**Hand-over after visit: electric parallel gripper for collaborative arms**

The customer supplies tooling to machine builders, who put it on collaborative arms in their own cells. They want a two-jaw electric parallel gripper with its drive and controller inside, so that a cell needs neither compressed air nor a separate control box. They expect to take 500 a year.

**The work**
- Total stroke 65 mm, run in 1.2 s or less.
- Grip adjustable from 60 to 300 N, at points up to 50 mm above the jaws, and held at full force for as long as the job needs.
- Workpieces up to 6 kg.

**Fitting in**
- Arm: ISO 9409-1-50-4-M6.
- The builders make their own fingers from stock blanks: two M4 screws 24 mm apart, with a 4 mm dowel midway.
- Height from wrist face to finger seat: 130 mm at most.
- Everything inside a 105 mm circle, jaws open or shut. Only the cable outlet may stand further out, up to 75 mm from the axis.
- Mass 1.5 kg. The arms are small, and each gram comes off the payload.
- 24 V DC, 20 W. One cable for supply, RS485 (Modbus RTU), two inputs and two outputs.

**Safety and surroundings**
- Dry indoor cells, IP20.
- People work beside it, so no sharp edges outside.
- If the power is cut, the part must stay gripped. Someone must then be able to open the jaws by hand while the drive is dead.

**Service**
- A builder's fitter must be able to swap the gripper without teaching the arm again.
- The electronics must be replaceable without disturbing the jaws.

**Cost**
They aim at a build cost of about 950 euros at this volume, and won't pay for tooling in advance.

The designer's answer:

**What 300 N does at the end of a finger**

The grip acts 50 mm above the finger seat. The seat lies 6 mm above the guide's line, and the drive pushes about 7.5 mm below it. Each jaw is therefore tipped by 300 N × 63.5 mm = 19 N m. This, more than the 300 N itself, sizes the guide.

A worse case comes when one jaw meets a fixed part and the other meets nothing: the whole drive torque then goes into one jaw. A 6 kg part weighs 59 N. With friction of 0.2, two faces at 300 N hold 2 × 0.2 × 300 = 120 N, so fast arm moves call for shaped fingers.

**Jaws side by side**

Two jaws in line in one channel would be simplest. Within 105 mm, each has 52.5 mm, less 32.5 mm of travel, so its slide could be 20 mm long. A rolling guide with caged balls loses half the travel again, and under 4 mm is left for the balls.

So the jaws run in two parallel channels, 28 mm apart, and pass each other. Each slide is 46 mm long. With two 2 mm end plates and 32.5 mm of travel it needs 82.5 mm, and the head is 87 mm long. The price is that fingers must be cranked to meet in the middle.

**Balls, because plain slides eat the grip**

A greased plain slide 46 mm long would take 19 N m as two forces of about 620 N, 31 mm apart. At a friction of 0.1 they cost 124 N, so the drive would have to push 424 N a jaw. That means a larger motor and reducer, and a grip that varies with the grease.

Each slide therefore rolls on two rows of five 4.5 mm balls, 5.6 mm apart. Tipping alone puts 19,050 × 11.2 / 627 = 340 N upright on an end ball, or 480 N along its 45 degree contact. With the sideways couple I estimate 650 N. Head and slides are bearing steel 100Cr6, with raceways hardened to 60 HRC and ground to a radius of 2.34 mm, close round the ball. They should dent at about 1,900 N. Only the raceways are hardened, so threads and dowel holes stay workable.

**One pinion for both jaws**

A left- and right-hand screw would also centre the jaws. A self-locking one would hold without a brake, but nobody could push it open by hand. A steep one needs the brake anyway, and bevel gears to turn the drive through a right angle.

A pinion on the gripper's axis, between two facing racks, suits a round body: motor, reducer and pinion stand in one line. It has 18 teeth of module 1, so it rolls at 9 mm and turns 207 degrees for the stroke. It is case-hardened 16MnCr5; the racks are 42CrMo4. With both jaws loaded, the tooth forces balance. With one loaded they don't, so a 15 × 24 × 5 mm bearing sits directly under the teeth and spares the reducer's shaft.

**Torque from motor to finger**

Two jaws at 300 N need 600 N × 9 mm = 5.4 N m. With 8% lost in mesh and guide, and a reducer at 70%, a motor of 0.088 N m needs a ratio of at least 96. I take a three-stage planetary reducer of 108:1.

- Rated: 0.04 N m/A × 2.2 A × 108 × 0.7 = 6.65 N m, or 370 N on each rack and about 340 N at each finger. I expect 320 N with warm magnets.
- Holding 300 N takes about 1.95 A, under the rated 2.2 A.
- The current limit of 2.3 A gives 6.96 N m, against the reducer's 7 N m. One jaw alone then gets 773 N.
- At 4,500 rpm a jaw moves at 39 mm/s, and the stroke takes 0.83 s plus ramps.

A complete servo motor with brake and encoder is typically some 80 mm long. A frameless motor in our own case, with a flat brake and a magnet on the shaft's end, takes 38 mm below the reducer, or 41 mm with the sensor's board. That keeps the height.

**Holding on without power**

Through the reducer, 5.4 N m comes back as 5.4 / 108 = 0.05 N m. A spring-applied brake of 0.15 N m on the motor shaft holds that. A ninth core in the cable carries 24 V from a hold-to-run button with its own battery, which lifts the brake while the drive stays dead.

**A body cut from bar**

A die-cast housing would be lighter on machine time, but the customer won't pay for a die, and the seats would need machining anyway. Housing, flange, lugs, cover, drive plates, motor case and bracket are cut from 6061-T6. The housing's wall is 5 mm at the broad flats, 4.5 mm at the narrow ones and 3 mm round the mouth where the drive enters. The end plates and ball cages are laser-cut sheet, and need only simple jigs and a punch. Reducer, brake, bearings, stator, rotor and balls are bought.

**Wires that never move**

The jaws carry no wiring. The main board lies across the foot, with its four sockets on the underside, where a fitter sees them. Supply, motor and brake leads pass the board's ends. The angle sensor sits on a small board under the shaft's magnet. A soft pad takes the motor bridge's heat into the bottom cover. The cable leaves through an M12 gland.

**Building it and swapping it**

Slides with their racks go into the head from above. The outer end plates follow, then the caged balls from the free half of each channel, then the inner end plates. Reducer and pinion enter from below, then the motor, which has already been run. The whole drive is lowered into the housing and screwed up from inside. Boards and cover close the foot.

The flange goes on the arm first. Two dowels, both off centre to the same side, locate the gripper on it one way round. Four M4 screws through two lugs hold it. A swap undoes only those four and the cable's far end. With the gripper off, the cover gives access to both boards, and the jaws stay untouched.

**Check against the brief**

The model that follows still lacks the lighter head and the elbow gland called for below, and can't be released without them. Its boards carry only their sockets, too: their circuits, the controller's program, and the release button with its battery aren't in it yet.

- Stroke 65 mm: met, with 0.3 mm spare at each stop.
- Time 1.2 s: 0.83 s at top speed, and 0.15 s more for the slow last 2 mm before a part; ramps to be tested.
- Grip 300 N at 50 mm: not shown yet. The calculated 320 N warm leaves 20 N for errors in the estimated losses, so it must be measured on a warm gripper. The 60 N end is to be tested: a cage that has crept can take 40 N a jaw to push back. That leaves 20 N, so the controller recentres the cages with an empty full stroke, as often as tests show.
- Holding without limit: not shown yet. With warm magnets it takes about 2.2 × 300 / 320 = 2.06 A of the rated 2.2 A, on the same estimates; current and case temperature to be tested.
- 6 kg: met at rest, with friction of 0.2 or more and the part's centre between the fingers.
- Arm and finger faces: met, with four M6 holes and a 6 mm pin hole on a 50 mm circle round a 31.5 mm spigot, and two M4 threads 24 mm apart with a 4 mm dowel hole midway.
- Height: met, 115 mm of 130 mm.
- 105 mm circle: met, 94 mm over the end plates of the open jaws.
- Cable outlet: missed. The gland ends at 62.5 mm, but the cable itself bends further out. It can't turn in the 12.5 mm left, so an elbow gland must guide it; its reach, and the cable's way through its bend, are to be checked.
- Mass 1.5 kg: missed. The parts add up to about 1.63 kg, of which the steel head with its balls is 0.4 kg. The head must become aluminium with hardened steel rails, to save 0.13 kg and what the elbow gland adds; stiffness, cost and the balls' preload in a warm head have to be worked out.
- 24 V, 20 W: to be tested. Full torque at top speed would be 41 W, so the controller slows each jaw to a quarter of that speed for its last 2 mm before the part's taught width. The supply is laid out for peaks of 2 A, or 48 W, so the controller must also keep its draw under 0.83 A, unless the customer allows such peaks; they have still to be asked. Bus, inputs and outputs have their cores in the one cable; their circuits and program are to be designed and tested.
- IP20: met; the 12.5 mm test ball can enter the open channels' ends, along the raceways, but not the housing, and only 24 V lies inside.
- Trapped hands: unsafe until measured. The drive could put up to 773 N on a hand, so the controller moves the jaws at 60 N both ways, adds force only when the cell reports a part and they stop at its taught width, and backs off if stopped anywhere else. One jaw alone still gets 2 × 60 = 120 N, and the rotor's momentum adds to that; the force on a hand is to be measured.
- No sharp edges: met. The head's rim has a 1 mm radius, and the channels' tops and mouths are bevelled by at least 0.5 mm. The open jaws' end plates stand up to 2.2 mm outside the head, so they are bevelled by 0.3 mm and tumbled; the slides' tops and free ends have the same bevel. The raceways' mouths and the screw bores are brushed round.
- Grip without power: the closed brake holds with a threefold margin. How much grip is lost while it falls in is to be tested, and no spring follows a part that settles. The controller therefore shuts the brake on every grip while the motor still pushes, and lifts it only briefly to press again; parts that settle need springy pads on the fingers. The brake's life at that pace and the pads are to be tested.
- Opening by hand: needs 24 V on the release core; the push needed is to be tested. A power cut can take the cell's 24 V too, so the button comes in the box with its own 24 V battery, which has to give the brake's 0.17 A.
- Swap without teaching: dowels with 0.02 mm of play; the spread between two grippers, from foot dowels to finger dowels, has to be added up, and the swap to be tested.
- Electronics: met; the angle sensor is calibrated again afterwards.
- 950 euros: not costed; that has to be done for 500 a year before release. Bar and sheet without dies, and a bought reducer and brake, serve it.

Two margins are thin. The reducer runs at 6.96 of 7 N m at the current limit. One jaw alone at that limit loads an end ball with an estimated 1,680 of 1,900 N. Motor and reducer figures must be confirmed on data sheets before ordering, and the end ball's load worked out in full, preload included.

design.py (build123d, millimetres) builds the pieces and their assembly, and ends with product, the parts list, where each made piece names the folder of its shop programs. Its other words: bodies: what moves as one, the first standing still; joins: how the copies of a body hold; joints: a tree, each at 0 in the pose drawn; stops: copies that meet at the end of a range; couples: gears, screws, belts and cables; cables: drawn only; order: each copy with the way it comes from, and how far; show: about six seconds of the product at work; stands: false if it is held, hung or bolted down; mounted: what a wall, door or bench holds; planet: wheels on a carrier; part_of: the larger machine; carries: the load of its use; yearly: how many are made in a year; spec: the ratings, loads, sizes and flows of such a product; drives: what moves each axis; tools: tool points with their payload; unit: two parts of one bought reducer or screw; tolerances: datums, sizes and fits that matter, by piece. Part 1 of 2:

FILE: design.py
"""Collaborative electric parallel gripper: 65 mm stroke, 60 to 300 N, servo drive and controller built in."""
import math

from build123d import *


# ---------------------------------------------------------------- screws
PITCH = {2: 0.4, 2.5: 0.45, 3: 0.5, 4: 0.7, 5: 0.8, 12: 1.5}
CLEAR = {2: 2.2, 2.5: 2.9, 3: 3.4, 4: 4.5, 6: 6.6}
CAP_HEAD = {2: 3.8, 2.5: 4.5, 3: 5.5, 4: 7}  # ISO 4762
CAP_KEY = {2: 1.5, 2.5: 2, 3: 2.5, 4: 3}
SUNK_HEAD = 2.24  # ISO 10642, times the thread
SUNK_KEY = {2: 1.3, 3: 2}
BUTTON = {2.5: (4.7, 1.4, 1.5), 3: (5.7, 1.65, 2)}  # ISO 7380: head, its height, key
SUNK_UNDER = 0.1  # countersunk heads lie this far under their face
SINK = {d: SUNK_HEAD * d + 2 * SUNK_UNDER for d in SUNK_KEY}
DRILL_POINT = 140
TAP_LEAD, RUN_OUT = 2.5, 1.6  # pitches: the tap's tip beyond the full thread, and drilled hole under that tip
LEAD = 0.3  # lead-in chamfers
SLIP, BOND = 0.04, 0.05  # play on diameter: slip fits, bonded seats
PRESS, GRIP = 0.01, 0.04  # interference on diameter: steel, springy parts

# ---------------------------------------------------------------- flange and lugs
BODY_D = 90
SPIGOT_D, SPIGOT_H = 31.5, 3  # ISO 9409-1-50-4-M6
WRIST_PCD, WRIST_PIN_D = 50, 6  # ISO 9409-1-50-4-M6
WRIST_BORE_D, WRIST_BORE_H = 11, 4.5  # for DIN 7984 M6 heads
FLANGE_H, NOTCH_H = 8, 3.5
DISH_H, DISH_PLAY = 5.5, 0.5  # takes the cover's well
FLANGE_DOWELS, FLANGE_DOWEL_L, FLANGE_DOWEL_OUT = [(-5, -31.5), (-5, 31.5)], 14, 7  # locate the housing, one way round only
LUG_W, LUG_H, LUG_PLAY = 47, 21, 0.1
LUG_BACK, LUG_CORNER, LUG_LEAD = 35.5, 2.6, 0.6
POCKET_BACK = LUG_BACK - SLIP / 2  # the housing slips between the lugs
LUG_SCREW_X, LUG_SCREW_H, LUG_SEAT, LUG_BORE_D = 17, 16, 38.3, 7.8
LUG_FOOT_X, LUG_FOOT_Y, FOOT_THREAD = (-10, 0, 10), 39, 6.5  # three M3 from below
NOTCH_BACK, FOOT_BORE_D, FOOT_BORE_H = LUG_BACK - LUG_PLAY, 6.2, 2  # room to set the lugs to the housing

# ---------------------------------------------------------------- housing
HOUSING_H = 89
FLAT_X, FLAT_Y = 43.5, 32.5
SCOOP_R = 30
BROAD_FROM, NARROW_FROM = 45.5, 33.5  # where the flats rise out of their scoops
BROAD_BLEND, NARROW_BLEND = 5, 10
ROOM_L, ROOM_W, ROOM_R, DECK = 78, 55, 16, 5
MOUTH_D, MOUTH_H = 59, 10  # the drive goes in here
RECESS_D, RECESS_H = 85, 2.9
GLAND_H, GLAND_M, GLAND_SEAT, GLAND_SEAT_D = 14, 12, 44, 17
LAMP_H, LAMP_D, LAMP_SEAT, LAMP_SEAT_D = 7.3, 3, 44.3, 4.5
HEAD_SCREWS = [(x, y) for x in (-25, 25) for y in (-23.5, 23.5)]
DOWELS, DOWEL_D, DOWEL_L, DOWEL_OUT = [(-34, 0), (34, 0)], 4, 8, 3
FOOT_DOWEL_HOLE, FOOT_SCREW_Y, COVER_THREAD, BOARD_THREAD = 5, 30.5, 6, 5
# Cover and board swap their screws' places in one corner, so each fits one way round only
COVER_SCREWS = [(-12, -FOOT_SCREW_Y), (12, -FOOT_SCREW_Y), (-12, FOOT_SCREW_Y), (22, FOOT_SCREW_Y)]
BOARD_SCREWS = [(-22, -FOOT_SCREW_Y), (22, -FOOT_SCREW_Y), (-22, FOOT_SCREW_Y), (12, FOOT_SCREW_Y)]
LEDGE_H, EAR_W, EAR_L, EAR_PLAY = 6.3, 6.6, 8, 0.3  # the main board's ears lie on four ledges

# ---------------------------------------------------------------- guide head
STROKE = 65
TRAVEL = STROKE / 2
SPARE = 0.3  # travel left at each stop
HEAD_H, HEAD_EDGE = 16, 1
JAW_Y, CHANNEL_W, CHANNEL_H = 14, 12, 10
CHANNEL_EDGE = 0.7  # bevels along the channels' tops and round their mouths
RACE_H = 12  # the raceways, over the head's underside
BALL_D, BALLS, BALL_PITCH, PRELOAD = 4.5, 5, 5.6, 0.001  # the balls are graded to a light preload
RACE_R = 0.52 * BALL_D  # each flank is hollow, so that a ball bears on its whole width
RACE_SHIFT = RACE_R - BALL_D / 2 + PRELOAD  # from a ball's centre to the centre of a flank
ARCH_DEPTH = math.sqrt(RACE_R ** 2 - RACE_SHIFT ** 2 / 2) - RACE_SHIFT / math.sqrt(2)  # from a ball's centre to where two flanks would meet
RELIEF_W, RELIEF = 0.8, 2.5  # grinding relief, from a ball's centre
TROUGH_FLOOR, TROUGH_R = 1, 2.6  # each rack hangs in a trough whose ends stop it
BEARING_ROOM_D, BEARING_ROOM_H, PINION_ROOM_D, PINION_ROOM_H = 25, 1.5, 22, 8.5
HEAD_THREAD, DOWEL_HOLE, DOWEL_SLOT = 5.5, 4, 1  # the second dowel of each pair stands in a short slot

# ---------------------------------------------------------------- jaws
SLIDE_L, SLIDE_W, SLIDE_UP, SLIDE_DOWN = 46, 10, 6, 5.6  # up and down from the balls
SLIDE_OUT = 22  # from the finger's dowel to the outer end
SLIDE_IN, SLIDE_MID = SLIDE_L - SLIDE_OUT, SLIDE_OUT - SLIDE_L / 2
ROW_Y = (CHANNEL_W + SLIDE_W) / 4
RACE_MOUTH_D, RACE_MOUTH_ANGLE = BALL_D + 1, 60  # leads the balls into the slide's raceways
FINGER_X, FINGER_M, FINGER_PIN_D = 12, 4, 4
FINGER_PIN_IN, FINGER_REACH = 5, 50  # the user's fingers grip so far over the slides
KEEPER_T, KEEPER_DOWN, KEEPER_NOTCH, KEEPER_TAB, KEEPER_SCREW_Z, KEEPER_PIN_Z, KEEPER_HOLE = 2, 5.2, 4, 1.5, -1, 2.5, 1.2
KEEPER_THREAD, KEEPER_PIN_D, KEEPER_PIN_L, KEEPER_PIN_IN = 4.6, 1, 4, 3
RACK_SEAT, RACK_PLAY = 3.8, 0.1  # under the balls; between the shoulders
RACK_L, RACK_W, RACK_H, RACK_CORNER = 40, 9, 7, 1.6
RACK_NOSE = 2.5  # the end teeth are chamfered clear of the trough's round corners, so the rack stops on its end face
RACK_BORE_D, RACK_BORE_H, RACK_THREAD = 5.3, 2.7, 4.5  # counterbores for ISO 4762 M2.5 heads
CAGE_L, CAGE_W, CAGE_T, CAGE_HOLE = 29, 6.6, 0.8, 4.6
STAKE_W, STAKE_H, STAKE_ROOT, STAKE_OVER = 0.8, 0.4, 0.3, 0.15  # lips on both faces keep each ball in its pocket
CHISEL_L, CHISEL_H = 3, 0.2  # the punch's mark, whose metal makes the lips

# ---------------------------------------------------------------- gearing
MODULE, TEETH, SHIFT, PRESSURE_ANGLE, BACKLASH = 1, 18, 0.5, 20, 0.04
PITCH_R = MODULE * TEETH / 2
RACK_LINE = JAW_Y - PITCH_R - SHIFT * MODULE  # from the slide's middle
RACK_TIP = RACK_LINE + MODULE
RACK_BACK = RACK_TIP - RACK_W
RACK_PITCH = math.pi * MODULE
RACK_GAPS = 2 * math.ceil(RACK_L / RACK_PITCH / 2)
RACK_SCREWS = [(side * 2 * RACK_PITCH, 0) for side in (-1, 1)]  # each behind a tooth, where the rack has most metal round a counterbore
PINION_D = MODULE * (TEETH + 2 + 2 * SHIFT)
PINION_GAP = 0.5  # the teeth run clear under the slides
PINION_H, PINION_FACE, PINION_HUB_L, PINION_COLLAR_D = 13 - PINION_GAP, RACK_H - PINION_GAP, 5.5, 16.3
OUTPUT_D, OUTPUT_L, OUTPUT_SHOULDER = 8, 13, 2.2  # the reducer's shaft, ordered short
KEY_W, KEY_L, KEY_FROM, KEY_FLOOR, KEYWAY_TO = 3, 12, 0.8, 2.2, 5.4  # DIN 6885 AB, a size up as on such reducers, in a milled keyway that runs out at the shaft's end
BIG_BEARING, SMALL_BEARING = (15, 24, 5), (5, 13, 4)  # 6802 and 695
PLATE_D, PLATE_T, REDUCER_PLATE_T, PLATE_PCD, PLATE_ANGLES = 58, 4.5, 2.5, 51, (72, 108, 252, 288)
PLATE_DOWELS, PLATE_DOWEL_D, PLATE_DOWEL_L = [(-20, 0), (24, 0)], 3, 10  # locate and clock both plates on the head
SEAT_POSITION, SINK_POSITION = 0.02, 0.04  # zones of the plates' seats and dowel holes, and of the countersinks round the reducer's pilot
REDUCER_D, REDUCER_L, REDUCER_PCD, REDUCER_PILOT_D, REDUCER_PILOT_H = 32, 43, 26, 18, 2  # 37 long without its motor flange
NEMA_SIDE, NEMA_HOLES, NEMA_PILOT_D, NEMA_PILOT_H, NEMA_T = 42, 31, 22, 2, 6  # the reducer's motor flange is NEMA 17
RATIO, EFFICIENCY = 108, 0.7
DIAGONALS = (45, 135, 225, 315)

# ---------------------------------------------------------------- motor, brake and encoder
MOTOR_KT, RATED_AMPS, LIMIT_AMPS, MOTOR_RPM = 0.04, 2.2, 2.3, 4500  # N m an amp of phase amplitude; the limit guards reducer and guides
CASE_D, CASE_L, CASE_ROOM, CASE_PILOT_H = 50, 17.5, 15.5, 1.8
BOSS_D, FRONT_BOSS_H, REAR_BOSS_H, LIP_D = 17, 1.3, 1.5, 11  # the bearings reach in between the windings
GUIDE_D = 5.3  # takes the shaft's tip before the magnets reach the stator, and keeps them off it
TIE_PCD = NEMA_HOLES * math.sqrt(2)
FRONT_SEAT_D = SMALL_BEARING[1] + SLIP / 2  # the fixed bearing, held by retaining compound
FRONT_SEAT_FROM = CASE_ROOM - FRONT_BOSS_H
LEAD_SLOT_W, LEAD_SLOT_H = 6, 4
STATOR_D, STATOR_BORE, STACK_L, STACK_TOP = 38, 21, 8, 12.3
WINDING_D, WINDING_L, WINDING_ROOM_D = 35, 2.7, 36.5
ROTOR_D, ROTOR_BORE, ROTOR_L = 20.2, 10, 9
BRACKET_T, BRACKET_PILOT_H, END_FLOAT = 2.5, 1, 0.3
SHAFT_D = SMALL_BEARING[0]
JOURNAL_D = SHAFT_D + PRESS / 2  # k5
SHAFT_SPAN = FRONT_SEAT_FROM - BRACKET_PILOT_H - REAR_BOSS_H
SHAFT_REAR, SHAFT_FRONT, SHAFT_FLAT, FRONT_FLAT_L, REAR_FLAT_L = 19.5, 14, 2, 8, 14.5
SHOULDER_D, SHOULDER_L, COLLAR_D, COLLAR_TOP = 7, 0.5, 11.5, 1.3
SUN_D, SUN_L, SUN_BORE_L = 9, 8.5, 7.5
BRAKE_D, BRAKE_L, BRAKE_BORE, BRAKE_PCD, BRAKE_ANGLES, BRAKE_BORE_H = 33, 10.5, 9, 28, (0, 120, 240), 2
BRAKE_HUB_D, BRAKE_HUB_L, BRAKE_HUB_GAP = 8, 5.3, 0.3
MAGNET_D, MAGNET_H = 6, 2.5
CUP_D, CUP_BODY_L, CUP_NECK_D, CUP_L, CUP_SCREW_Z, CUP_SCREW_L = 10, 6.8, 8, 10, 5, 3  # holds the magnet 4.8 clear of the brake's iron
CUP_BORE, CUP_LEDGE, CUP_VENT = SHAFT_D + SLIP / 2, 0.8, 3.5  # the ledge stops on the shaft's end
POST_L, POST_AF, POST_STUD, POST_THREAD, POSTS = 20, 4.5, 8, 6, [(0, -TIE_PCD / 2), (0, TIE_PCD / 2)]

# ---------------------------------------------------------------- electrics
COVER_T, COVER_PLAY, COVER_RELIEF = 2.5, 0.3, 0.8
DOWEL_NOTCH_W = DOWEL_D + 2 * COVER_PLAY  # the flange's dowels pass the cover in notches that are open to its edge
RELIEF_PLAN = (73, 51, 14)  # room for the plugs under the main board
WELL_L, WELL_W, WELL_H, WELL_WALL = 55, 21, 5.4, 1.1  # the encoder board lies in a well of the cover
BOARD_L, BOARD_W, BOARD_R, BOARD_T, BOARD_HOLE = 63, 52, 6, 1.6, 2.7
BOARD_BORE, POST_NOTCH, TONGUE_W, TONGUE_TO, BOARD_FILLET = 12, 6.5, 11.5, 36.5, 1  # ways for cup and posts; the lamp's tongue
ENCODER_L, ENCODER_W, ENCODER_T = 50.5, 16, 1
BRIDGE_AT, PAD_AT, PAD_L, PAD_W, PAD_T = (12, -10.5), (14.6, -10.5), 10, 20, 3
CABLE_D, CABLE_OUT = 6.4, 78
CABLE_IN = 39.5  # where its jacket ends
# Sockets: length along the row, thickness, depth along the plug's way.
SOCKETS = {"PL9": (17.4, 2, 6.2), "PL6": (12.9, 2, 6.2), "PL3": (8.4, 2, 6.2), "PL2": (6.9, 2, 6.2), "SH6": (8, 2.9, 4.2)}
SERIES = {"PL": "Molex Pico-Lock 1.5 mm 3 A", "SH": "JST SH"}
SOCKET_WALL, SOCKET_FLOOR, PLUG_OUT = 0.3, 1.2, 2
SUPPLY_AT, MOTOR_AT, BRAKE_AT, SENSOR_AT, ENCODER_AT = (-21, 0), (21, -10.5), (21, 10.5), (-24, -17.5), (4, -12)  # the sockets' backs

# ---------------------------------------------------------------- heights in the product
Z_WRIST = SPIGOT_H
Z_HOUSING = Z_WRIST + FLANGE_H
Z_LUG = Z_HOUSING - NOTCH_H
Z_HEAD = Z_HOUSING + HOUSING_H
Z_RACE = Z_HEAD + RACE_H
Z_PLATE = Z_HEAD - PLATE_T
Z_REDUCER_PLATE = Z_PLATE - REDUCER_PLATE_T
Z_PINION = Z_REDUCER_PLATE + OUTPUT_SHOULDER
Z_BEARING = Z_PINION + PINION_HUB_L - BIG_BEARING[2]
Z_REDUCER = Z_REDUCER_PLATE - REDUCER_L
Z_CASE = Z_REDUCER - CASE_L
Z_SHAFT = Z_CASE + BRACKET_PILOT_H + REAR_BOSS_H
Z_SUN = Z_SHAFT + SHAFT_SPAN + SHAFT_FRONT - SUN_BORE_L
Z_BRACKET = Z_CASE - BRACKET_T
Z_BRAKE = Z_BRACKET - BRAKE_L
Z_CUP = Z_SHAFT - SHAFT_REAR - CUP_LEDGE - MAGNET_H
Z_ENCODER = Z_BRACKET - POST_L - ENCODER_T
Z_COVER = Z_HOUSING + RECESS_H - COVER_T
Z_BOARD = Z_HOUSING + LEDGE_H - BOARD_T
Z_GLAND = Z_HOUSING + GLAND_H

UP = (Align.CENTER, Align.CENTER, Align.MIN)
DOWN = (Align.CENTER, Align.CENTER, Align.MAX)


# ================================================================ shared features
def on_circle(pcd, angles):
    return [(pcd / 2 * math.cos(math.radians(a)), pcd / 2 * math.sin(math.radians(a))) for a in angles]


def outline(points, plane=Plane.XZ):
    """A closed sketch through the points; on XZ it is the half section of a turned piece."""
    with BuildSketch(plane) as sketch:
        with BuildLine():
            Polyline(*points, close=True)
        make_face()
    return sketch.sketch


def rims(part, *circles):
    """The circular edges about Z with these diameters and heights."""
    return [e for e in part.edges().filter_by(GeomType.CIRCLE) for d, z in circles
            if abs(2 * e.radius - d) < 1e-4 and (e.arc_center - Vector(0, 0, z)).length < 1e-4]


def point_length(d):
    return d / 2 / math.tan(math.radians(DRILL_POINT / 2))


def drilled(d, depth):
    """A blind hole with the drill's point, at the current locations."""
    with BuildPart(mode=Mode.PRIVATE) as tool:
        revolve(outline([(0, 0), (d / 2, 0), (d / 2, -depth), (0, -depth - point_length(d))]), Axis.Z)
    add(tool.part, mode=Mode.SUBTRACT)


def sunk(d, depth):
    """A flat-bottomed hole at the current locations."""
    Cylinder(d / 2, depth, align=DOWN, mode=Mode.SUBTRACT)


def tapped(m, depth):
    """A blind thread that is full to this depth, with the tap's lead and the drill's run-out, at the current locations."""
    drilled(m - PITCH[m], depth + (TAP_LEAD + RUN_OUT) * PITCH[m])
    sunk(m, depth + TAP_LEAD * PITCH[m])


def reamed(d, depth):
    """A blind dowel hole over its drilled pilot, at the current locations."""
    drilled(round(d - 0.2, 1), depth + 1)
    sunk(d, depth)


def dowel_seats(pair, d, depth, z=0):
    """What two dowels need in a face that looks down: a reamed hole, and a short slot in line with it, both with a lead-in."""
    hole, slot = (Vector(*point, z) for point in pair)
    seat = d + SLIP / 2
    with BuildPart(mode=Mode.PRIVATE) as seats:
        with BuildSketch(Plane(slot, slot - hole, (0, 0, 1))):
            SlotCenterToCenter(DOWEL_SLOT, seat + 2 * LEAD)
            with Locations((-(slot - hole).length, 0)):
                Circle(seat / 2 + LEAD)
        extrude(amount=LEAD, taper=45)
        extrude(seats.faces().group_by(Axis.Z)[-1], depth - LEAD)
    with from_below(pair[:1], z):
        drilled(round(seat - 0.2, 1), depth + 1)
    add(seats.part, mode=Mode.SUBTRACT)


def ears(width):
    """The main board's four ears, or their pockets."""
    with BuildSketch() as plan:
        for x, y in BOARD_SCREWS:
            SlotCenterPoint((x, y - math.copysign(EAR_L / 2, y)), (x, y), width)
    return plan.sketch


def well_plan(z, grow=0):
    with BuildSketch(Plane.XY.offset(z)) as plan:
        SlotOverall(WELL_L + 2 * grow, WELL_W + 2 * grow, rotation=90)
    return plan.sketch


def lug_plan(width, sides=(-1, 1), back=LUG_BACK):
    """What a lug takes out of the round body, seen from above."""
    with BuildSketch() as plan:
        with Locations(*[(0, side * (back + LUG_H / 2)) for side in sides]):
            RectangleRounded(width, LUG_H, LUG_CORNER)
    return plan.sketch


def scoops(plane, flat, start):
    """Two opposite flats that run out downward in an arc."""
    with BuildSketch(plane) as cut:
        with BuildLine():
            arc = CenterArc((flat + SCOOP_R, start), SCOOP_R, 180, 90)
            Polyline(arc @ 1, (flat + SCOOP_R, HOUSING_H), (flat, HOUSING_H), arc @ 0)
        make_face()
        mirror(about=Plane.YZ)
    return cut.sketch


def d_bore(mouth, depth):
    """The bore that the rotor shaft's flat drives, with a lead-in all round its mouth."""
    with BuildPart(mode=Mode.PRIVATE) as bore:
        for z, lead in ((mouth, LEAD), (mouth + math.copysign(LEAD, depth), 0), (mouth + depth, 0)):
            with BuildSketch(Plane.XY.offset(z)):
                Circle((SHAFT_D + SLIP) / 2 + lead)
                with Locations((SHAFT_FLAT + SLIP / 2 + lead, 0)):
                    Rectangle(SHAFT_D, SHAFT_D, align=(Align.MIN, Align.CENTER), mode=Mode.SUBTRACT)
        loft(ruled=True)
    add(bore.part, mode=Mode.SUBTRACT)


def from_below(points, z=0):
    return Locations(*[Location((x, y, z), (180, 0, 0)) for x, y in points])


def from_above(points, z):
    return Locations(*[(x, y, z) for x, y in points])


LUG_FEET = [(x, side * LUG_FOOT_Y) for side in (-1, 1) for x in LUG_FOOT_X]
WRIST_SCREWS = on_circle(WRIST_PCD, DIAGONALS)
PLATE_SCREWS = on_circle(PLATE_PCD, PLATE_ANGLES)
REDUCER_SCREWS = on_circle(REDUCER_PCD, (0, 90, 180, 270))
TIE_SCREWS = on_circle(TIE_PCD, DIAGONALS)
BRAKE_SCREWS = on_circle(BRAKE_PCD, BRAKE_ANGLES)


# ================================================================ made pieces
def make_flange():
    with BuildPart() as flange:
        Cylinder(BODY_D / 2, FLANGE_H, align=UP)
        Cylinder((SPIGOT_D - SLIP) / 2, SPIGOT_H, align=DOWN)
        chamfer(rims(flange, (BODY_D, 0), (SPIGOT_D - SLIP, -SPIGOT_H)), LEAD)
        extrude(Pos(0, 0, FLANGE_H) * lug_plan(LUG_W + 2 * LUG_PLAY, back=NOTCH_BACK), -NOTCH_H, mode=Mode.SUBTRACT)
        extrude(well_plan(FLANGE_H, DISH_PLAY), -DISH_H, mode=Mode.SUBTRACT)
        with from_above(FLANGE_DOWELS, FLANGE_H):
            CounterSinkHole(DOWEL_D / 2 - PRESS, DOWEL_D / 2 + LEAD, counter_sink_angle=90)
        with from_above(WRIST_SCREWS, FLANGE_H):
            CounterBoreHole(CLEAR[6] / 2, WRIST_BORE_D / 2, WRIST_BORE_H)
        with Locations((WRIST_PCD / 2, 0)):
            Hole(WRIST_PIN_D / 2)
        with from_below(LUG_FEET):
            CounterBoreHole(CLEAR[3] / 2, FOOT_BORE_D / 2, FOOT_BORE_H)
    return flange.part


def make_lug():
    with BuildPart() as lug:
        extrude(lug_plan(LUG_W, (-1,)), LUG_H)
        chamfer(lug.edges().group_by(Axis.Z)[-1], LUG_LEAD)
        Cylinder(BODY_D / 2, LUG_H, align=UP, mode=Mode.INTERSECT)
        with Locations(Plane.XZ.offset(LUG_SEAT)), Locations((-LUG_SCREW_X, LUG_SCREW_H), (LUG_SCREW_X, LUG_SCREW_H)):
            Hole(CLEAR[4] / 2)
            Cylinder(LUG_BORE_D / 2, BODY_D / 2 - LUG_SEAT, align=UP, mode=Mode.SUBTRACT)
        with from_below([(x, -LUG_FOOT_Y) for x in LUG_FOOT_X]):
            tapped(3, FOOT_THREAD)
    return lug.part


def make_housing():
    with BuildPart() as housing:
        Cylinder(BODY_D / 2, HOUSING_H, align=UP, rotation=(0, 0, 150))
        # Four flats, each blended into the round wall all along its scoop.
        extrude(scoops(Plane.YZ, FLAT_Y, BROAD_FROM), BODY_D, both=True, mode=Mode.SUBTRACT)
        extrude(scoops(Plane.XZ, FLAT_X, NARROW_FROM), BODY_D, both=True, mode=Mode.SUBTRACT)
        wall = housing.faces().sort_by(SortBy.AREA)[-1]
        creases = [e for e in wall.edges() if e.bounding_box().min.Z > 1 and e.center().Z < HOUSING_H - 1]
        broad = [e for e in creases if abs(e.center().Y) > FLAT_Y - 1]
        narrow = [e.center() for e in creases if abs(e.center().X) > FLAT_X - 1]
        fillet(broad, BROAD_BLEND)
        fillet([housing.edges().sort_by_distance(p)[0] for p in narrow], NARROW_BLEND)
        # The room for the drive, under a deck that carries the head.
        with BuildSketch():
            RectangleRounded(ROOM_L, ROOM_W, ROOM_R)
        extrude(amount=HOUSING_H - DECK, mode=Mode.SUBTRACT)
        with Locations((0, 0, HOUSING_H)):
            sunk(MOUTH_D, MOUTH_H)
        Cylinder(RECESS_D / 2, RECESS_H, align=UP, mode=Mode.SUBTRACT)
        chamfer(rims(housing, (MOUTH_D, HOUSING_H), (RECESS_D, 0)), LEAD)
        with from_above(HEAD_SCREWS, HOUSING_H):
            sunk(CLEAR[4], DECK)
        with from_above(DOWELS, HOUSING_H):
            CounterSinkHole(DOWEL_D / 2 - PRESS, DOWEL_D / 2 + LEAD, DECK, 90)
        with from_below(COVER_SCREWS, RECESS_H):
            tapped(3, COVER_THREAD)
        extrude(ears(EAR_W + 2 * EAR_PLAY), LEDGE_H, mode=Mode.SUBTRACT)
        with from_below(BOARD_SCREWS, LEDGE_H):
            tapped(2.5, BOARD_THREAD)
        dowel_seats(FLANGE_DOWELS, DOWEL_D, FOOT_DOWEL_HOLE, RECESS_H)
        # Lug pockets and their M4 threads.
        extrude(lug_plan(LUG_W + 2 * LUG_PLAY, back=POCKET_BACK), LUG_H - NOTCH_H + LUG_PLAY, mode=Mode.SUBTRACT)
        with Locations(Plane.XZ), Locations(*[(x, LUG_SCREW_H - NOTCH_H) for x in (-LUG_SCREW_X, LUG_SCREW_X)]):
            Hole(4 / 2)
        # Seats of the M12 x 1.5 gland and of the lamp.
        for side, seat, height, seat_d, d in ((-1, GLAND_SEAT, GLAND_H, GLAND_SEAT_D, GLAND_M), (1, LAMP_SEAT, LAMP_H, LAMP_SEAT_D, LAMP_D)):
            with Locations(Location((side * seat, 0, height), (0, side * 90, 0))):
                Cylinder(seat_d / 2, DECK, align=UP, mode=Mode.SUBTRACT)
                sunk(d, seat - ROOM_L / 2)
    return housing.part


def make_bottom_cover():
    with BuildPart() as cover:
        with BuildSketch():
            Circle(RECESS_D / 2 - COVER_PLAY)
            Rectangle(RECESS_D, 2 * (LUG_BACK - COVER_PLAY), mode=Mode.INTERSECT)
            for x, y in FLANGE_DOWELS:
                SlotCenterPoint((x, math.copysign(LUG_BACK, y)), (x, y), DOWEL_NOTCH_W, mode=Mode.SUBTRACT)
        extrude(amount=COVER_T)
        extrude(well_plan(0), -WELL_H)
        extrude(well_plan(COVER_T, -WELL_WALL), WELL_WALL - WELL_H - COVER_T, mode=Mode.SUBTRACT)
        with BuildSketch(Plane.XY.offset(COVER_T)):
            RectangleRounded(*RELIEF_PLAN)
        extrude(amount=-COVER_RELIEF, mode=Mode.SUBTRACT)
        with from_below(COVER_SCREWS):
            CounterSinkHole(CLEAR[3] / 2, SINK[3] / 2, counter_sink_angle=90)
    return cover.part


def raceways(rows):
    """Across each row of balls: a pointed arch to either side, touched at 45 degrees, with a relief at its root."""
    with BuildSketch() as arch:
        Rectangle(2 * RACE_R, 2 * RACE_R)
        for angle in DIAGONALS:
            with PolarLocations(RACE_SHIFT, 1, angle):
                Circle(RACE_R, mode=Mode.INTERSECT)
    with BuildSketch(Plane.YZ) as ways:
        with Locations(*rows):
            add(arch.sketch)
            Rectangle(2 * RELIEF, RELIEF_W)
    return ways.sketch


TROUGH_L = RACK_L + TRAVEL + 2 * SPARE


def bevel_channels():
    """Takes the edges off the channels' tops, and off their mouths, which lie askew in the round wall."""
    over = 2  # the tools run on past the faces that they cut
    half, edge = CHANNEL_W / 2, CHANNEL_EDGE
    with BuildPart(mode=Mode.PRIVATE) as tops:
        with BuildSketch(Plane.YZ):
            with Locations((-JAW_Y, HEAD_H), (JAW_Y, HEAD_H)):
                Polygon((over - half, -edge - over), (half - over, -edge - over), (half + edge + over, over), (-half - edge - over, over), align=None)
        extrude(amount=BODY_D / 2, both=True)
    add(tops.part, mode=Mode.SUBTRACT)
    back = math.sqrt(BODY_D ** 2 / 4 - (JAW_Y + half) ** 2)  # where a channel's outer wall ends
    tilt = math.atan2(FLAT_X - back, CHANNEL_W)
    with BuildPart(mode=Mode.PRIVATE) as mouth:
        for out in (-over, over):
            wide, floor = half / math.cos(tilt) + edge + out, -edge - out
            with BuildSketch(Plane.YZ.offset(out)):
                Polygon((-wide, floor), (wide, floor), (wide, HEAD_H), (-wide, HEAD_H), align=None)
        loft(ruled=True)
    with Locations(*[Location((side * (FLAT_X + back) / 2, row * JAW_Y, HEAD_H - CHANNEL_H), (0, 0, 90 - side * 90 + side * row * math.degrees(tilt)))
                     for side in (-1, 1) for row in (-1, 1)]):
        add(mouth.part, mode=Mode.SUBTRACT)


def make_guide_head():
    with BuildPart() as head:
        with BuildSketch() as plan:
            Circle(BODY_D / 2)
            Rectangle(2 * FLAT_X, 2 * FLAT_Y, mode=Mode.INTERSECT)
            fillet([v for v in plan.vertices() if abs(abs(v.Y) - FLAT_Y) < 1e-4], BROAD_BLEND)
            fillet([v for v in plan.vertices() if abs(abs(v.X) - FLAT_X) < 1e-4], NARROW_BLEND)
        extrude(amount=HEAD_H)
        fillet(head.edges().group_by(Axis.Z)[-1], HEAD_EDGE)
        with Locations((0, -JAW_Y, HEAD_H), (0, JAW_Y, HEAD_H)):
            Box(BODY_D, CHANNEL_W, CHANNEL_H, align=DOWN, mode=Mode.SUBTRACT)
        bevel_channels()
        extrude(raceways([(y + row, RACE_H) for y in (-JAW_Y, JAW_Y) for row in (-ROW_Y, ROW_Y)]), BODY_D / 2, both=True, mode=Mode.SUBTRACT)
        with BuildSketch(Plane.XY.offset(TROUGH_FLOOR)):
            with Locations((0, -JAW_Y), (0, JAW_Y)):
                RectangleRounded(TROUGH_L, CHANNEL_W, TROUGH_R)
        extrude(amount=HEAD_H - CHANNEL_H - TROUGH_FLOOR, mode=Mode.SUBTRACT)
        Cylinder(BEARING_ROOM_D / 2, BEARING_ROOM_H, align=UP, mode=Mode.SUBTRACT)
        Cylinder(PINION_ROOM_D / 2, PINION_ROOM_H, align=UP, mode=Mode.SUBTRACT)
        chamfer(rims(head, (BEARING_ROOM_D, 0)), LEAD)
        with from_below(HEAD_SCREWS):
            tapped(4, HEAD_THREAD)
        with from_below(PLATE_SCREWS):
            tapped(3, HEAD_THREAD)
        dowel_seats(DOWELS, DOWEL_D, DOWEL_HOLE)
        dowel_seats(PLATE_DOWELS, PLATE_DOWEL_D, DOWEL_HOLE)
    return head.part


OUTER_END, INNER_END = Plane.YZ.offset(SLIDE_OUT).location, Rot(0, 0, 180) * Plane.YZ.offset(SLIDE_IN).location
RACE_MOUTH_L = RACE_MOUTH_D / 2 / math.tan(math.radians(RACE_MOUTH_ANGLE / 2))


def make_slide():
    """Its origin lies between its two rows of balls; the pinion is on the +Y side."""
    with BuildPart() as slide:
        with Locations((SLIDE_MID, 0, -SLIDE_DOWN)):
            Box(SLIDE_L, SLIDE_W, SLIDE_UP + SLIDE_DOWN, align=UP)
        # Its top and its inner end, which stands free above the end plate, are bevelled.
        chamfer([e for e in slide.edges() if e.center().X < SLIDE_OUT - LEAD and e.center().Z > LEAD - SLIDE_DOWN], LEAD)
        extrude(raceways([(-ROW_Y, 0), (ROW_Y, 0)]), SLIDE_L, both=True, mode=Mode.SUBTRACT)
        # A lip backs the rack against the pinion's push, and two shoulders take its thrust; their inner halves give way to the pinion.
        with BuildSketch(Plane.XY.offset(-SLIDE_DOWN)):
            with Locations((0, RACK_BACK)):
                RectangleRounded(RACK_L + RACK_PLAY, RACK_W, RACK_CORNER, align=(Align.CENTER, Align.MIN))
            Rectangle(2 * SLIDE_IN, SLIDE_W / 2, align=(Align.CENTER, Align.MIN))
        extrude(amount=SLIDE_DOWN - RACK_SEAT, mode=Mode.SUBTRACT)
        with from_below(RACK_SCREWS, -RACK_SEAT):
            tapped(2.5, RACK_THREAD)
        with from_above([(-FINGER_X, 0), (FINGER_X, 0)], SLIDE_UP):
            CounterSinkHole(FINGER_M / 2, FINGER_M / 2 + LEAD, SLIDE_UP + RACK_SEAT, 90)
        with Locations((0, 0, SLIDE_UP)):
            reamed(FINGER_PIN_D, FINGER_PIN_IN)
        for end in (OUTER_END, INNER_END):
            with Locations(end):
                with Locations((0, KEEPER_SCREW_Z)):
                    tapped(2, KEEPER_THREAD)
                with Locations((0, KEEPER_PIN_Z)):
                    drilled(KEEPER_PIN_D, KEEPER_PIN_IN + LEAD)
                with Locations((-ROW_Y, 0), (ROW_Y, 0)):
                    Cone(0, RACE_MOUTH_D / 2, RACE_MOUTH_L, rotation=(0, 0, 90), align=DOWN, mode=Mode.SUBTRACT)
    return slide.part


RACK_END = [(RACK_L / 2 - RACK_CORNER, RACK_BACK), (RACK_L / 2, RACK_BACK + RACK_CORNER), (RACK_L / 2, RACK_TIP - RACK_NOSE), (RACK_L / 2 - RACK_NOSE, RACK_TIP)]
RACK_PLAN = [(-x, y) for x, y in RACK_END[::-1]] + RACK_END


def make_rack():
    slope = math.tan(math.radians(PRESSURE_ANGLE))
    half_gap = lambda height: RACK_PITCH / 4 + BACKLASH / 2 + height * slope
    root, tip = -1.25 * MODULE, MODULE
    with BuildPart() as rack:
        with BuildSketch():
            Polygon(*RACK_PLAN, align=None)
            with Locations((0, RACK_LINE)), GridLocations(RACK_PITCH, 0, RACK_GAPS, 1):
                Polygon((-half_gap(root), root), (half_gap(root), root), (half_gap(tip), tip), (-half_gap(tip), tip), align=None, mode=Mode.SUBTRACT)
        extrude(amount=RACK_H)
        with from_below(RACK_SCREWS):
            CounterBoreHole(CLEAR[2.5] / 2, RACK_BORE_D / 2, RACK_BORE_H)
    return rack.part


def keeper_plate(top):
    """The slide's end, with a tab into each raceway that keeps the cage in, and a notch for the pinion."""
    half = SLIDE_W / 2
    side = [(half, -KEEPER_TAB - LEAD), (half + KEEPER_TAB, -LEAD), (half + KEEPER_TAB, LEAD), (half, KEEPER_TAB + LEAD), (half, top - LEAD), (half - LEAD, top)]
    with BuildPart() as keeper:
        with BuildSketch():
            Polygon(*side, *((-x, y) for x, y in side[::-1]), (-half, -KEEPER_DOWN), (0, -KEEPER_DOWN), (0, -KEEPER_NOTCH), (half, -KEEPER_NOTCH), align=None)
        extrude(amount=KEEPER_T)
        chamfer(keeper.edges().group_by(Axis.Z)[-1], LEAD)  # the outer face can be touched
        with Locations((0, KEEPER_SCREW_Z, KEEPER_T)):
            CounterSinkHole(CLEAR[2] / 2, SINK[2] / 2, counter_sink_angle=90)
        with Locations((0, KEEPER_PIN_Z)):
            Hole(KEEPER_HOLE / 2)
    return keeper.part


def make_outer_keeper():
    return keeper_plate(SLIDE_UP)


def make_inner_keeper():  # it ends level with the head's top
    with BuildPart() as keeper:
        add(keeper_plate(HEAD_H - RACE_H))
        mirror(about=Plane.YZ, mode=Mode.REPLACE)
    return keeper.part


BALL_X = [(k - (BALLS - 1) / 2) * BALL_PITCH for k in range(BALLS)]


def cage_blank():
    with BuildPart() as cage:
        with BuildSketch():
            RectangleRounded(CAGE_L, CAGE_W, CAGE_T)
            with Locations(*[(x, 0) for x in BALL_X]):
                Circle(CAGE_HOLE / 2, mode=Mode.SUBTRACT)
        extrude(amount=CAGE_T)
    return cage.part


def make_cage():  # as staked over its balls
    rim, face = CAGE_HOLE / 2, CAGE_T / 2
    middle, mark = Plane.XZ.shift_origin((0, 0, face)), BALL_PITCH / 2 - rim - STAKE_ROOT
    lip = [(rim, face), (rim + STAKE_ROOT, face), (rim, face + STAKE_H), (rim - STAKE_OVER, face + STAKE_H)]
    with BuildPart() as cage:
        add(cage_blank())
        with BuildSketch(middle):
            with Locations(*[(x, 0) for x in BALL_X]):
                Polygon(*lip, align=None)
            mirror(about=Plane.YZ)
            mirror(about=Plane.XZ)
        extrude(amount=STAKE_W / 2, both=True)
        with BuildSketch(middle):
            with GridLocations(BALL_PITCH, 0, BALLS + 1, 1):
                Polygon((-mark, face), (0, face - CHISEL_H), (mark, face), align=None)
            mirror(about=Plane.XZ)
        extrude(amount=CHISEL_L / 2, both=True, mode=Mode.SUBTRACT)
    return cage.part


def pinion_teeth(z):
    """Involute teeth, one of them on the X axis."""
    alpha = math.radians(PRESSURE_ANGLE)
    base, root, tip = PITCH_R * math.cos(alpha), PINION_D / 2 - 2.25 * MODULE, PINION_D / 2
    involute = lambda a: math.tan(a) - a
    half = (MODULE * (math.pi / 2 + 2 * SHIFT * math.tan(alpha)) - BACKLASH) / (2 * PITCH_R) + involute(alpha)
    flank = [(r, half - involute(math.acos(base / r))) for r in (base + (tip - base) * (k / 6) ** 2 for k in range(7))]
    polar = lambda r, a: (r * math.cos(a), r * math.sin(a))
    step = 2 * math.pi / TEETH
    with BuildSketch(Plane.XY.offset(z)) as teeth:
        with BuildLine():
            for mid in (k * step for k in range(TEETH)):
                rising = Spline(*[polar(r, mid - a) for r, a in flank])
                falling = Spline(*[polar(r, mid + a) for r, a in flank])
                Line(polar(root, mid - half), rising @ 0)
                ThreePointArc(rising @ 1, polar(tip, mid), falling @ 1)
                Line(falling @ 0, polar(root, mid + half))
                ThreePointArc(polar(root, mid + half), polar(root, mid + step / 2), polar(root, mid + step - half))
        make_face()
    return teeth.sketch


def make_pinion():
    hub_d = BIG_BEARING[0] + PRESS  # m5
    with BuildPart() as pinion:
        Cylinder(hub_d / 2, PINION_HUB_L, align=UP)
        with Locations((0, 0, PINION_HUB_L)):
            Cylinder(PINION_COLLAR_D / 2, PINION_H - PINION_FACE - PINION_HUB_L, align=UP)
        extrude(pinion_teeth(PINION_H - PINION_FACE), PINION_FACE, dir=(0, 0, 1))
        Hole(OUTPUT_D / 2)
        tip = PINION_D / 2  # the teeth are chamfered where they enter the racks
        revolve(outline([(tip - LEAD, PINION_H), (tip + LEAD, PINION_H), (tip + LEAD, PINION_H - 2 * LEAD)]), Axis.Z, mode=Mode.SUBTRACT)
        chamfer(rims(pinion, (hub_d, 0), (OUTPUT_D, 0)), LEAD)
        Box(KEYWAY_TO, KEY_W, PINION_H, align=(Align.MIN, Align.CENTER, Align.MIN), mode=Mode.SUBTRACT)
    return pinion.part


def make_drive_plate():  # carries the pinion's bearing, which floats in its bore
    with BuildPart() as plate:
        Cylinder(PLATE_D / 2, PLATE_T, align=UP)
        Hole(BIG_BEARING[1] / 2)
        chamfer(rims(plate, (PLATE_D, 0), (PLATE_D, PLATE_T), (BIG_BEARING[1], 0)), LEAD)
        with Locations(*PLATE_SCREWS):
            Hole(CLEAR[3] / 2)
        with from_above(PLATE_DOWELS, PLATE_T):
            CounterSinkHole(PLATE_DOWEL_D / 2 - PRESS, PLATE_DOWEL_D / 2 + LEAD, counter_sink_angle=90)
    return plate.part


def make_reducer_plate():  # takes the reducer's pilot and its screws, whose heads lie under the bearing
    with BuildPart() as plate:
        Cylinder(PLATE_D / 2, REDUCER_PLATE_T, align=UP)
        Hole(REDUCER_PILOT_D / 2)
        chamfer(rims(plate, (PLATE_D, REDUCER_PLATE_T), (REDUCER_PILOT_D, REDUCER_PLATE_T)), LEAD)
        with Locations(*PLATE_SCREWS):
            Hole(CLEAR[3] / 2)
        with from_below(REDUCER_SCREWS):
            CounterSinkHole(CLEAR[3] / 2, SINK[3] / 2, counter_sink_angle=90)
        dowel_seats(PLATE_DOWELS, PLATE_DOWEL_D, REDUCER_PLATE_T)
    return plate.part


def make_motor_case():
    seat_end = FRONT_SEAT_FROM + SMALL_BEARING[2]
    with BuildPart() as case:
        Cylinder(CASE_D / 2, CASE_L, align=UP)
        Cylinder((NEMA_PILOT_D - SLIP) / 2, CASE_L + CASE_PILOT_H, align=UP)
        with from_below([(0, 0)]):
            sunk(STATOR_D + BOND, STACK_TOP)
            sunk(WINDING_ROOM_D, CASE_ROOM)
        with Locations((0, 0, CASE_ROOM)):
            Cylinder(BOSS_D / 2, FRONT_BOSS_H, align=DOWN)
        with from_below([(0, 0)]):
            sunk(FRONT_SEAT_D, seat_end)
            sunk(LIP_D, seat_end + END_FLOAT)
            Hole(GUIDE_D / 2)
        chamfer(rims(case, (CASE_D, 0), (CASE_D, CASE_L), (STATOR_D + BOND, 0), (FRONT_SEAT_D, FRONT_SEAT_FROM), (GUIDE_D, seat_end + END_FLOAT),
                     (NEMA_PILOT_D - SLIP, CASE_L + CASE_PILOT_H)), LEAD)
        with Locations(*TIE_SCREWS):
            Hole(CLEAR[3] / 2)
        with from_below(POSTS):
            tapped(2.5, POST_THREAD)
        Box(CASE_D, LEAD_SLOT_W, LEAD_SLOT_H, align=(Align.MIN, Align.CENTER, Align.MIN), mode=Mode.SUBTRACT)
    return case.part


def make_rear_bracket():
    pilot_top = BRACKET_T + BRACKET_PILOT_H
    top = pilot_top + REAR_BOSS_H
    with BuildPart() as bracket:
        for d, height in ((CASE_D, BRACKET_T), (STATOR_D, pilot_top), (BOSS_D, top)):
            Cylinder(d / 2, height, align=UP)
        with Locations((0, 0, top)):
            CounterBoreHole(LIP_D / 2, SMALL_BEARING[1] / 2, SMALL_BEARING[2] + END_FLOAT)
        chamfer(rims(bracket, (CASE_D, 0), (STATOR_D, pilot_top), (SMALL_BEARING[1], top)), LEAD)
        for holes, d in ((TIE_SCREWS, CLEAR[3]), (POSTS, CLEAR[2.5]), (BRAKE_SCREWS, 2)):
            with Locations(*holes):
                Hole(d / 2)
    return bracket.part


def make_rotor_shaft():
    front, seat_top = SHAFT_SPAN + SHAFT_FRONT, COLLAR_TOP + ROTOR_L
    with BuildPart() as shaft:
        for d, low, high in ((JOURNAL_D, -SHAFT_REAR, front), (SHOULDER_D, 0, SHAFT_SPAN),
                             (COLLAR_D, SHOULDER_L, COLLAR_TOP), (ROTOR_BORE - BOND, COLLAR_TOP, seat_top)):
            with Locations((0, 0, low)):
                Cylinder(d / 2, high - low, align=UP)
        chamfer(rims(shaft, (JOURNAL_D, -SHAFT_REAR), (JOURNAL_D, front), (ROTOR_BORE - BOND, seat_top)), LEAD)
        # Flats drive the reducer's sun and the brake's hub.
        for low, length in ((-SHAFT_REAR, REAR_FLAT_L), (front - FRONT_FLAT_L, FRONT_FLAT_L)):
            with Locations((SHAFT_FLAT, 0, low)):
                Box(SHAFT_D, SHAFT_D, length, align=(Align.MIN, Align.CENTER, Align.MIN), mode=Mode.SUBTRACT)
    return shaft.part


def make_magnet_cup():
    with BuildPart() as cup:
        Cylinder(CUP_D / 2, CUP_BODY_L, align=UP)
        Cylinder(CUP_NECK_D / 2, CUP_L, align=UP)
        with from_below([(0, 0)]):
            CounterBoreHole(CUP_VENT / 2, (MAGNET_D + BOND) / 2, MAGNET_H)
        with Locations((0, 0, CUP_L)):
            sunk(CUP_BORE, CUP_L - MAGNET_H - CUP_LEDGE)
        chamfer(rims(cup, (CUP_D, 0), (MAGNET_D + BOND, 0), (CUP_BORE, CUP_L), (CUP_NECK_D, CUP_L)), LEAD)
        with Locations(Location((CUP_D / 2, 0, CUP_SCREW_Z), (0, 90, 0))):
            sunk(2, CUP_D / 2)
    return cup.part


def make_encoder_board():
    with BuildPart() as board:
        with BuildSketch():
            SlotOverall(ENCODER_L, ENCODER_W, rotation=90)
            with Locations(*POSTS):
                Circle(BOARD_HOLE / 2, mode=Mode.SUBTRACT)
        extrude(amount=ENCODER_T)
    return board.part


def make_main_board():
    with BuildPart() as board:
        with BuildSketch():
            RectangleRounded(BOARD_L, BOARD_W, BOARD_R)
            Rectangle(TONGUE_TO, TONGUE_W, align=(Align.MIN, Align.CENTER))
            add(ears(EAR_W))
            for x, y in POSTS:
                SlotCenterPoint((x, 2 * y), (x, y), POST_NOTCH, mode=Mode.SUBTRACT)
            offset(amount=BOARD_FILLET)  # out and in again: the router's radius in the inside corners
            offset(amount=-BOARD_FILLET)
            Circle(BOARD_BORE / 2, mode=Mode.SUBTRACT)
            with Locations(*BOARD_SCREWS):
                Circle(BOARD_HOLE / 2, mode=Mode.SUBTRACT)
        extrude(amount=BOARD_T)
    return board.part


# ================================================================ bought parts
def hexagon(af, z, turn=0):
    with BuildSketch(Plane.XY.offset(z)) as sketch:
        RegularPolygon(af / 2, 6, major_radius=False, rotation=turn)
    return sketch.sketch


def make_cap_screw(m, length):  # ISO 4762
    with BuildPart() as screw:
        Cylinder(CAP_HEAD[m] / 2, m, align=UP)
        Cylinder(m / 2, length, align=DOWN)
        chamfer(rims(screw, (CAP_HEAD[m], m)), m / 5)
        chamfer(rims(screw, (m, -length)), m / 10)
        extrude(hexagon(CAP_KEY[m], m), -0.55 * m, mode=Mode.SUBTRACT)
    return screw.part


def make_sunk_screw(m, length):  # ISO 10642
    r = SUNK_HEAD * m / 2
    with BuildPart() as screw:
        revolve(outline([(0, 0), (r, 0), (m / 2, m / 2 - r), (m / 2, -length), (0, -length)]), Axis.Z)
        chamfer(rims(screw, (m, -length)), m / 10)
        extrude(hexagon(SUNK_KEY[m], 0), -0.44 * m, mode=Mode.SUBTRACT)
    return screw.part


def make_button_screw(m, length):  # ISO 7380
    head, height, key = BUTTON[m]
    with BuildPart() as screw:
        Cylinder(head / 2, height, align=UP)
        fillet(rims(screw, (head, height)), 0.85 * height)
        Cylinder(m / 2, length, align=DOWN)
        chamfer(rims(screw, (m, -length)), m / 10)
        extrude(hexagon(key, height), -m / 3, mode=Mode.SUBTRACT)
    return screw.part


def make_set_screw(m, length):  # ISO 4026
    with BuildPart() as screw:
        Cylinder(m / 2, length, align=DOWN)
        chamfer(rims(screw, (m, -length)), m / 8)
        extrude(hexagon(0.45 * m, 0), -0.6 * m, mode=Mode.SUBTRACT)
    return screw.part


def make_round(d, length, bore=0, edge=0):
    """Pins, magnets, bearing rings and the cable's jacket."""
    with BuildPart() as piece:
        Cylinder(d / 2, length, align=UP)
        if edge:
            chamfer(piece.edges().filter_by(GeomType.CIRCLE), edge)
        if bore:
            Hole(bore / 2)
    return piece.part


def make_ball():
    with BuildPart() as ball:
        Sphere(BALL_D / 2)
    return ball.part


def make_key(length=KEY_L):  # round at its lower end and square at the upper
    with BuildPart() as key:
        with BuildSketch(Plane.YZ.offset(KEY_FLOOR)), Locations((0, KEY_FROM + KEY_W / 2)):
            Circle(KEY_W / 2)
            Rectangle(KEY_W, length - KEY_W / 2, align=(Align.CENTER, Align.MIN))
        extrude(amount=KEY_W)
    return key.part


CARRIER_D, CARRIER_L, UNIT_GAP, UNIT_THREAD = 12, 33, 0.1, 7


def make_reducer_case():
    with BuildPart() as case:
        with BuildSketch():
            Rectangle(NEMA_SIDE, NEMA_SIDE)
            Circle(CASE_D / 2, mode=Mode.INTERSECT)
        extrude(amount=NEMA_T)
        Cylinder(REDUCER_D / 2, REDUCER_L, align=UP)
        Cylinder((REDUCER_PILOT_D - SLIP / 2) / 2, REDUCER_L + REDUCER_PILOT_H, align=UP)
        with Locations((0, 0, REDUCER_L + OUTPUT_SHOULDER)):
            sunk(CARRIER_D + UNIT_GAP, CARRIER_L + UNIT_GAP)
        with from_below([(0, 0)]):
            sunk(NEMA_PILOT_D, NEMA_PILOT_H)
            sunk(SUN_D + UNIT_GAP, Z_SUN - Z_REDUCER + SUN_L + LEAD)
        chamfer(rims(case, (NEMA_PILOT_D, 0), (SUN_D + UNIT_GAP, NEMA_PILOT_H), (REDUCER_PILOT_D - SLIP / 2, REDUCER_L + REDUCER_PILOT_H),
                     (REDUCER_D, REDUCER_L)), LEAD)
        with from_above(REDUCER_SCREWS, REDUCER_L):
            sunk(3, UNIT_THREAD)
        with from_below(TIE_SCREWS):
            sunk(3, NEMA_T)
    return case.part


def make_reducer_output():
    with BuildPart() as output:
        Cylinder(CARRIER_D / 2, CARRIER_L, align=DOWN)
        Cylinder((OUTPUT_D - SLIP / 2) / 2, OUTPUT_L, align=UP)
        chamfer(rims(output, (OUTPUT_D - SLIP / 2, OUTPUT_L)), LEAD)
        add(make_key(OUTPUT_L), mode=Mode.SUBTRACT)
    return output.part


def make_reducer_sun():  # comes loose with the reducer, for the motor's shaft
    with BuildPart() as sun:
        Cylinder(SUN_D / 2, SUN_L, align=UP)
        chamfer(rims(sun, (SUN_D, SUN_L)), 2 * LEAD)
        d_bore(0, SUN_BORE_L)
    return sun.part

def make_stator():  # twelve coils on a laminated stack
    coil_l, coil_w = 6, 5
    with BuildPart() as stator:
        Cylinder(STATOR_D / 2, STACK_L, align=DOWN)
        with BuildSketch(Plane.XY.offset(WINDING_L)):
            with PolarLocations((WINDING_D - coil_l) / 2, 12):
                RectangleRounded(coil_l, coil_w, 1)
        extrude(amount=-STACK_L - 2 * WINDING_L)
        Hole(STATOR_BORE / 2)
    return stator.part


DISC_D, DISC_T, DISC_UNDER = 23, 1.4, 1.3  # the brake's friction disc


def make_brake_coil():
    with BuildPart() as coil:
        Cylinder(BRAKE_D / 2, BRAKE_L, align=DOWN)
        Hole(BRAKE_BORE / 2)
        with Locations((0, 0, UNIT_GAP - DISC_UNDER)):
            sunk(DISC_D + 2 * UNIT_GAP, DISC_T + 2 * UNIT_GAP)
        with from_below(BRAKE_SCREWS, -BRAKE_L):
            CounterBoreHole(CLEAR[2] / 2, CAP_HEAD[2] / 2 + UNIT_GAP, BRAKE_BORE_H)
    return coil.part


def make_brake_disc():
    with BuildPart() as disc:
        with Locations((0, 0, -BRAKE_HUB_GAP)):
            Cylinder(BRAKE_HUB_D / 2, BRAKE_HUB_L, align=DOWN)
        with Locations((0, 0, -DISC_UNDER)):
            Cylinder(DISC_D / 2, DISC_T, align=DOWN)
        d_bore(-BRAKE_HUB_GAP, -BRAKE_HUB_L)
    return disc.part


def make_post():
    with BuildPart() as post:
        extrude(hexagon(POST_AF, 0), POST_L)
        Cylinder(2.5 / 2, POST_L + POST_STUD, align=UP)
        with from_below([(0, 0)]):
            sunk(2.5, UNIT_THREAD)
    return post.part


GLAND_AF, GLAND_L, GLAND_CAP_D, GLAND_NECK_D = 16, 18.5, 15.6, 14
GLAND_THREAD = 5  # M12 x 1.5 to EN 60423
SEAL_D, SEAL_L, SEAL_TOP, SEAL_GRIP = 10, 7, 17, 0.8  # the rubber insert that the cap squeezes onto the cable
GLAND_HEXES = ((4, 7, 10), (8, 11.5, 50))  # from, to, and how far each is turned


def make_gland():
    with BuildPart() as gland:
        with Locations((0, 0, GLAND_L)):
            Cylinder(GLAND_CAP_D / 2, GLAND_L - GLAND_HEXES[1][0], align=DOWN)
        fillet(rims(gland, (GLAND_CAP_D, GLAND_L)), 1.5)
        Cylinder(GLAND_NECK_D / 2, GLAND_HEXES[1][0], align=UP)
        Cylinder(GLAND_CAP_D / 2, GLAND_HEXES[0][0] / 2, align=UP)
        Cylinder(GLAND_M / 2, GLAND_THREAD, align=DOWN)
        for low, high, turn in GLAND_HEXES:
            with BuildPart():
                extrude(hexagon(GLAND_AF, low, turn), high - low)
                r = GLAND_CAP_D / 2
                revolve(outline([(0, low), (r, low), (r + 2, low + 1), (r + 2, high - 1), (r, high), (0, high)]), Axis.Z, mode=Mode.INTERSECT)
        Hole(CABLE_D / 2 + UNIT_GAP)
        with Locations((0, 0, SEAL_TOP)):
            sunk(SEAL_D, SEAL_L)
    return gland.part


LENS_D, LENS_H, DIMPLE_D, DIMPLE_H = 4, 0.7, 1.4, 0.4
PIPE_D, PIPE_L, BARB_D, BARB_L, BARBS = 2.8, 6.4, 3.08, 0.8, (1, 2, 3)


def make_light_pipe():
    with BuildPart() as pipe:
        Cylinder(LENS_D / 2, LENS_H, align=UP)
        fillet(rims(pipe, (LENS_D, LENS_H)), LEAD)
        with Locations((0, 0, LENS_H)):
            Cone(0, DIMPLE_D / 2, DIMPLE_H, align=DOWN, mode=Mode.SUBTRACT)
        Cylinder(PIPE_D / 2, PIPE_L, align=DOWN)
        with Locations(*[(0, 0, -depth) for depth in BARBS]):
            Cone(PIPE_D / 2, BARB_D / 2, BARB_L, align=DOWN)
    return pipe.part


def make_thermal_pad():  # squeezed by an eighth between the cover and the board, under the bridge
    with BuildPart() as pad:
        Box(PAD_L, PAD_W, PAD_T, align=UP)
    return pad.part


def plug_section(kind, z, tight=0):
    """A plug across its way, with the rib that keys it."""
    length, thick, _ = SOCKETS[kind]
    with BuildSketch(Plane.XY.offset(z)) as section:
        Rectangle(length - 2 * SOCKET_WALL + tight, thick - 2 * SOCKET_WALL + tight)
        Rectangle(length / 3, (thick - SOCKET_WALL) / 2, align=(Align.CENTER, Align.MIN))
    return section.sketch


def make_socket(kind):
    with BuildPart() as socket:
        Box(*SOCKETS[kind], align=UP)
        extrude(plug_section(kind, SOCKET_FLOOR), SOCKETS[kind][2], mode=Mode.SUBTRACT)
    return socket.part


def make_plug(kind):
    with BuildPart() as plug:
        extrude(plug_section(kind, SOCKET_FLOOR, GRIP), SOCKETS[kind][2] - SOCKET_FLOOR + PLUG_OUT)
    return plug.part


# ================================================================ places; the jaws stand shut
def at(z, points=((0, 0),), turn=(0, 0, 0)):
    return [Location((x, y, z), turn) for x, y in points]


def lying(back, z, way):
    """A socket that opens along X."""
    return Plane((*back, z), (0, 1, 0), (way, 0, 0)).location


FLIP = (180, 0, 0)
SWING = math.degrees(TRAVEL / PITCH_R)  # the pinion's turn for the whole stroke
HALVES = [Rot(0, 0, 0), Rot(0, 0, 180)]  # front and rear
JAWS = [half * Pos(TRAVEL / 2, -JAW_Y, Z_RACE) for half in HALVES]
ROWS = [half * Pos(TRAVEL / 4 + SLIDE_MID, row - JAW_Y, Z_RACE) for half in HALVES for row in (-ROW_Y, ROW_Y)]
ENDS = [jaw * end for jaw in JAWS for end in (OUTER_END, INNER_END)]
PINION = Location((0, 0, Z_PINION), (0, 0, SWING / 2))
Z_PLUGS = Z_BOARD - SOCKETS["PL9"][1] / 2
SUPPLY, MOTOR, BRAKE, SENSOR = lying(SUPPLY_AT, Z_PLUGS, -1), lying(MOTOR_AT, Z_PLUGS, 1), lying(BRAKE_AT, Z_PLUGS, 1), lying(SENSOR_AT, Z_PLUGS, 1)
ENCODER = lying(ENCODER_AT, Z_ENCODER + ENCODER_T + SOCKETS["SH6"][1] / 2, -1)

if __name__ == "__main__":
    lug, slide, rack, cage, ball = make_lug(), make_slide(), make_rack(), make_cage(), make_ball()
    outer_keeper, inner_keeper, post = make_outer_keeper(), make_inner_keeper(), make_post()
    m4x10, m3x12, m3x25 = make_cap_screw(4, 10), make_cap_screw(3, 12), make_cap_screw(3, 25)
    m25x8, m2x12, sunk3x8, sunk2x6 = make_cap_screw(2.5, 8), make_cap_screw(2, 12), make_sunk_screw(3, 8), make_sunk_screw(2, 6)
    button3x8, button25x6 = make_button_screw(3, 8), make_button_screw(2.5, 6)
    dowel, flange_dowel = make_round(DOWEL_D, DOWEL_L, edge=0.4), make_round(DOWEL_D, FLANGE_DOWEL_L, edge=0.4)
    plate_dowel, spring_pin = make_round(PLATE_DOWEL_D, PLATE_DOWEL_L, edge=LEAD), make_round(KEEPER_PIN_D + GRIP, KEEPER_PIN_L, 0.6)
    small_inner, small_outer = make_round(7.6, SMALL_BEARING[2], SMALL_BEARING[0]), make_round(SMALL_BEARING[1], SMALL_BEARING[2], 8, LEAD)
    motor_bearings = [Pos(0, 0, Z_SHAFT - SMALL_BEARING[2]), Pos(0, 0, Z_SHAFT + SHAFT_SPAN)]
    lug_screws = [half * Location((x, -LUG_SEAT, Z_LUG + LUG_SCREW_H), (90, 0, 0)) for half in HALVES for x in (-LUG_SCREW_X, LUG_SCREW_X)]
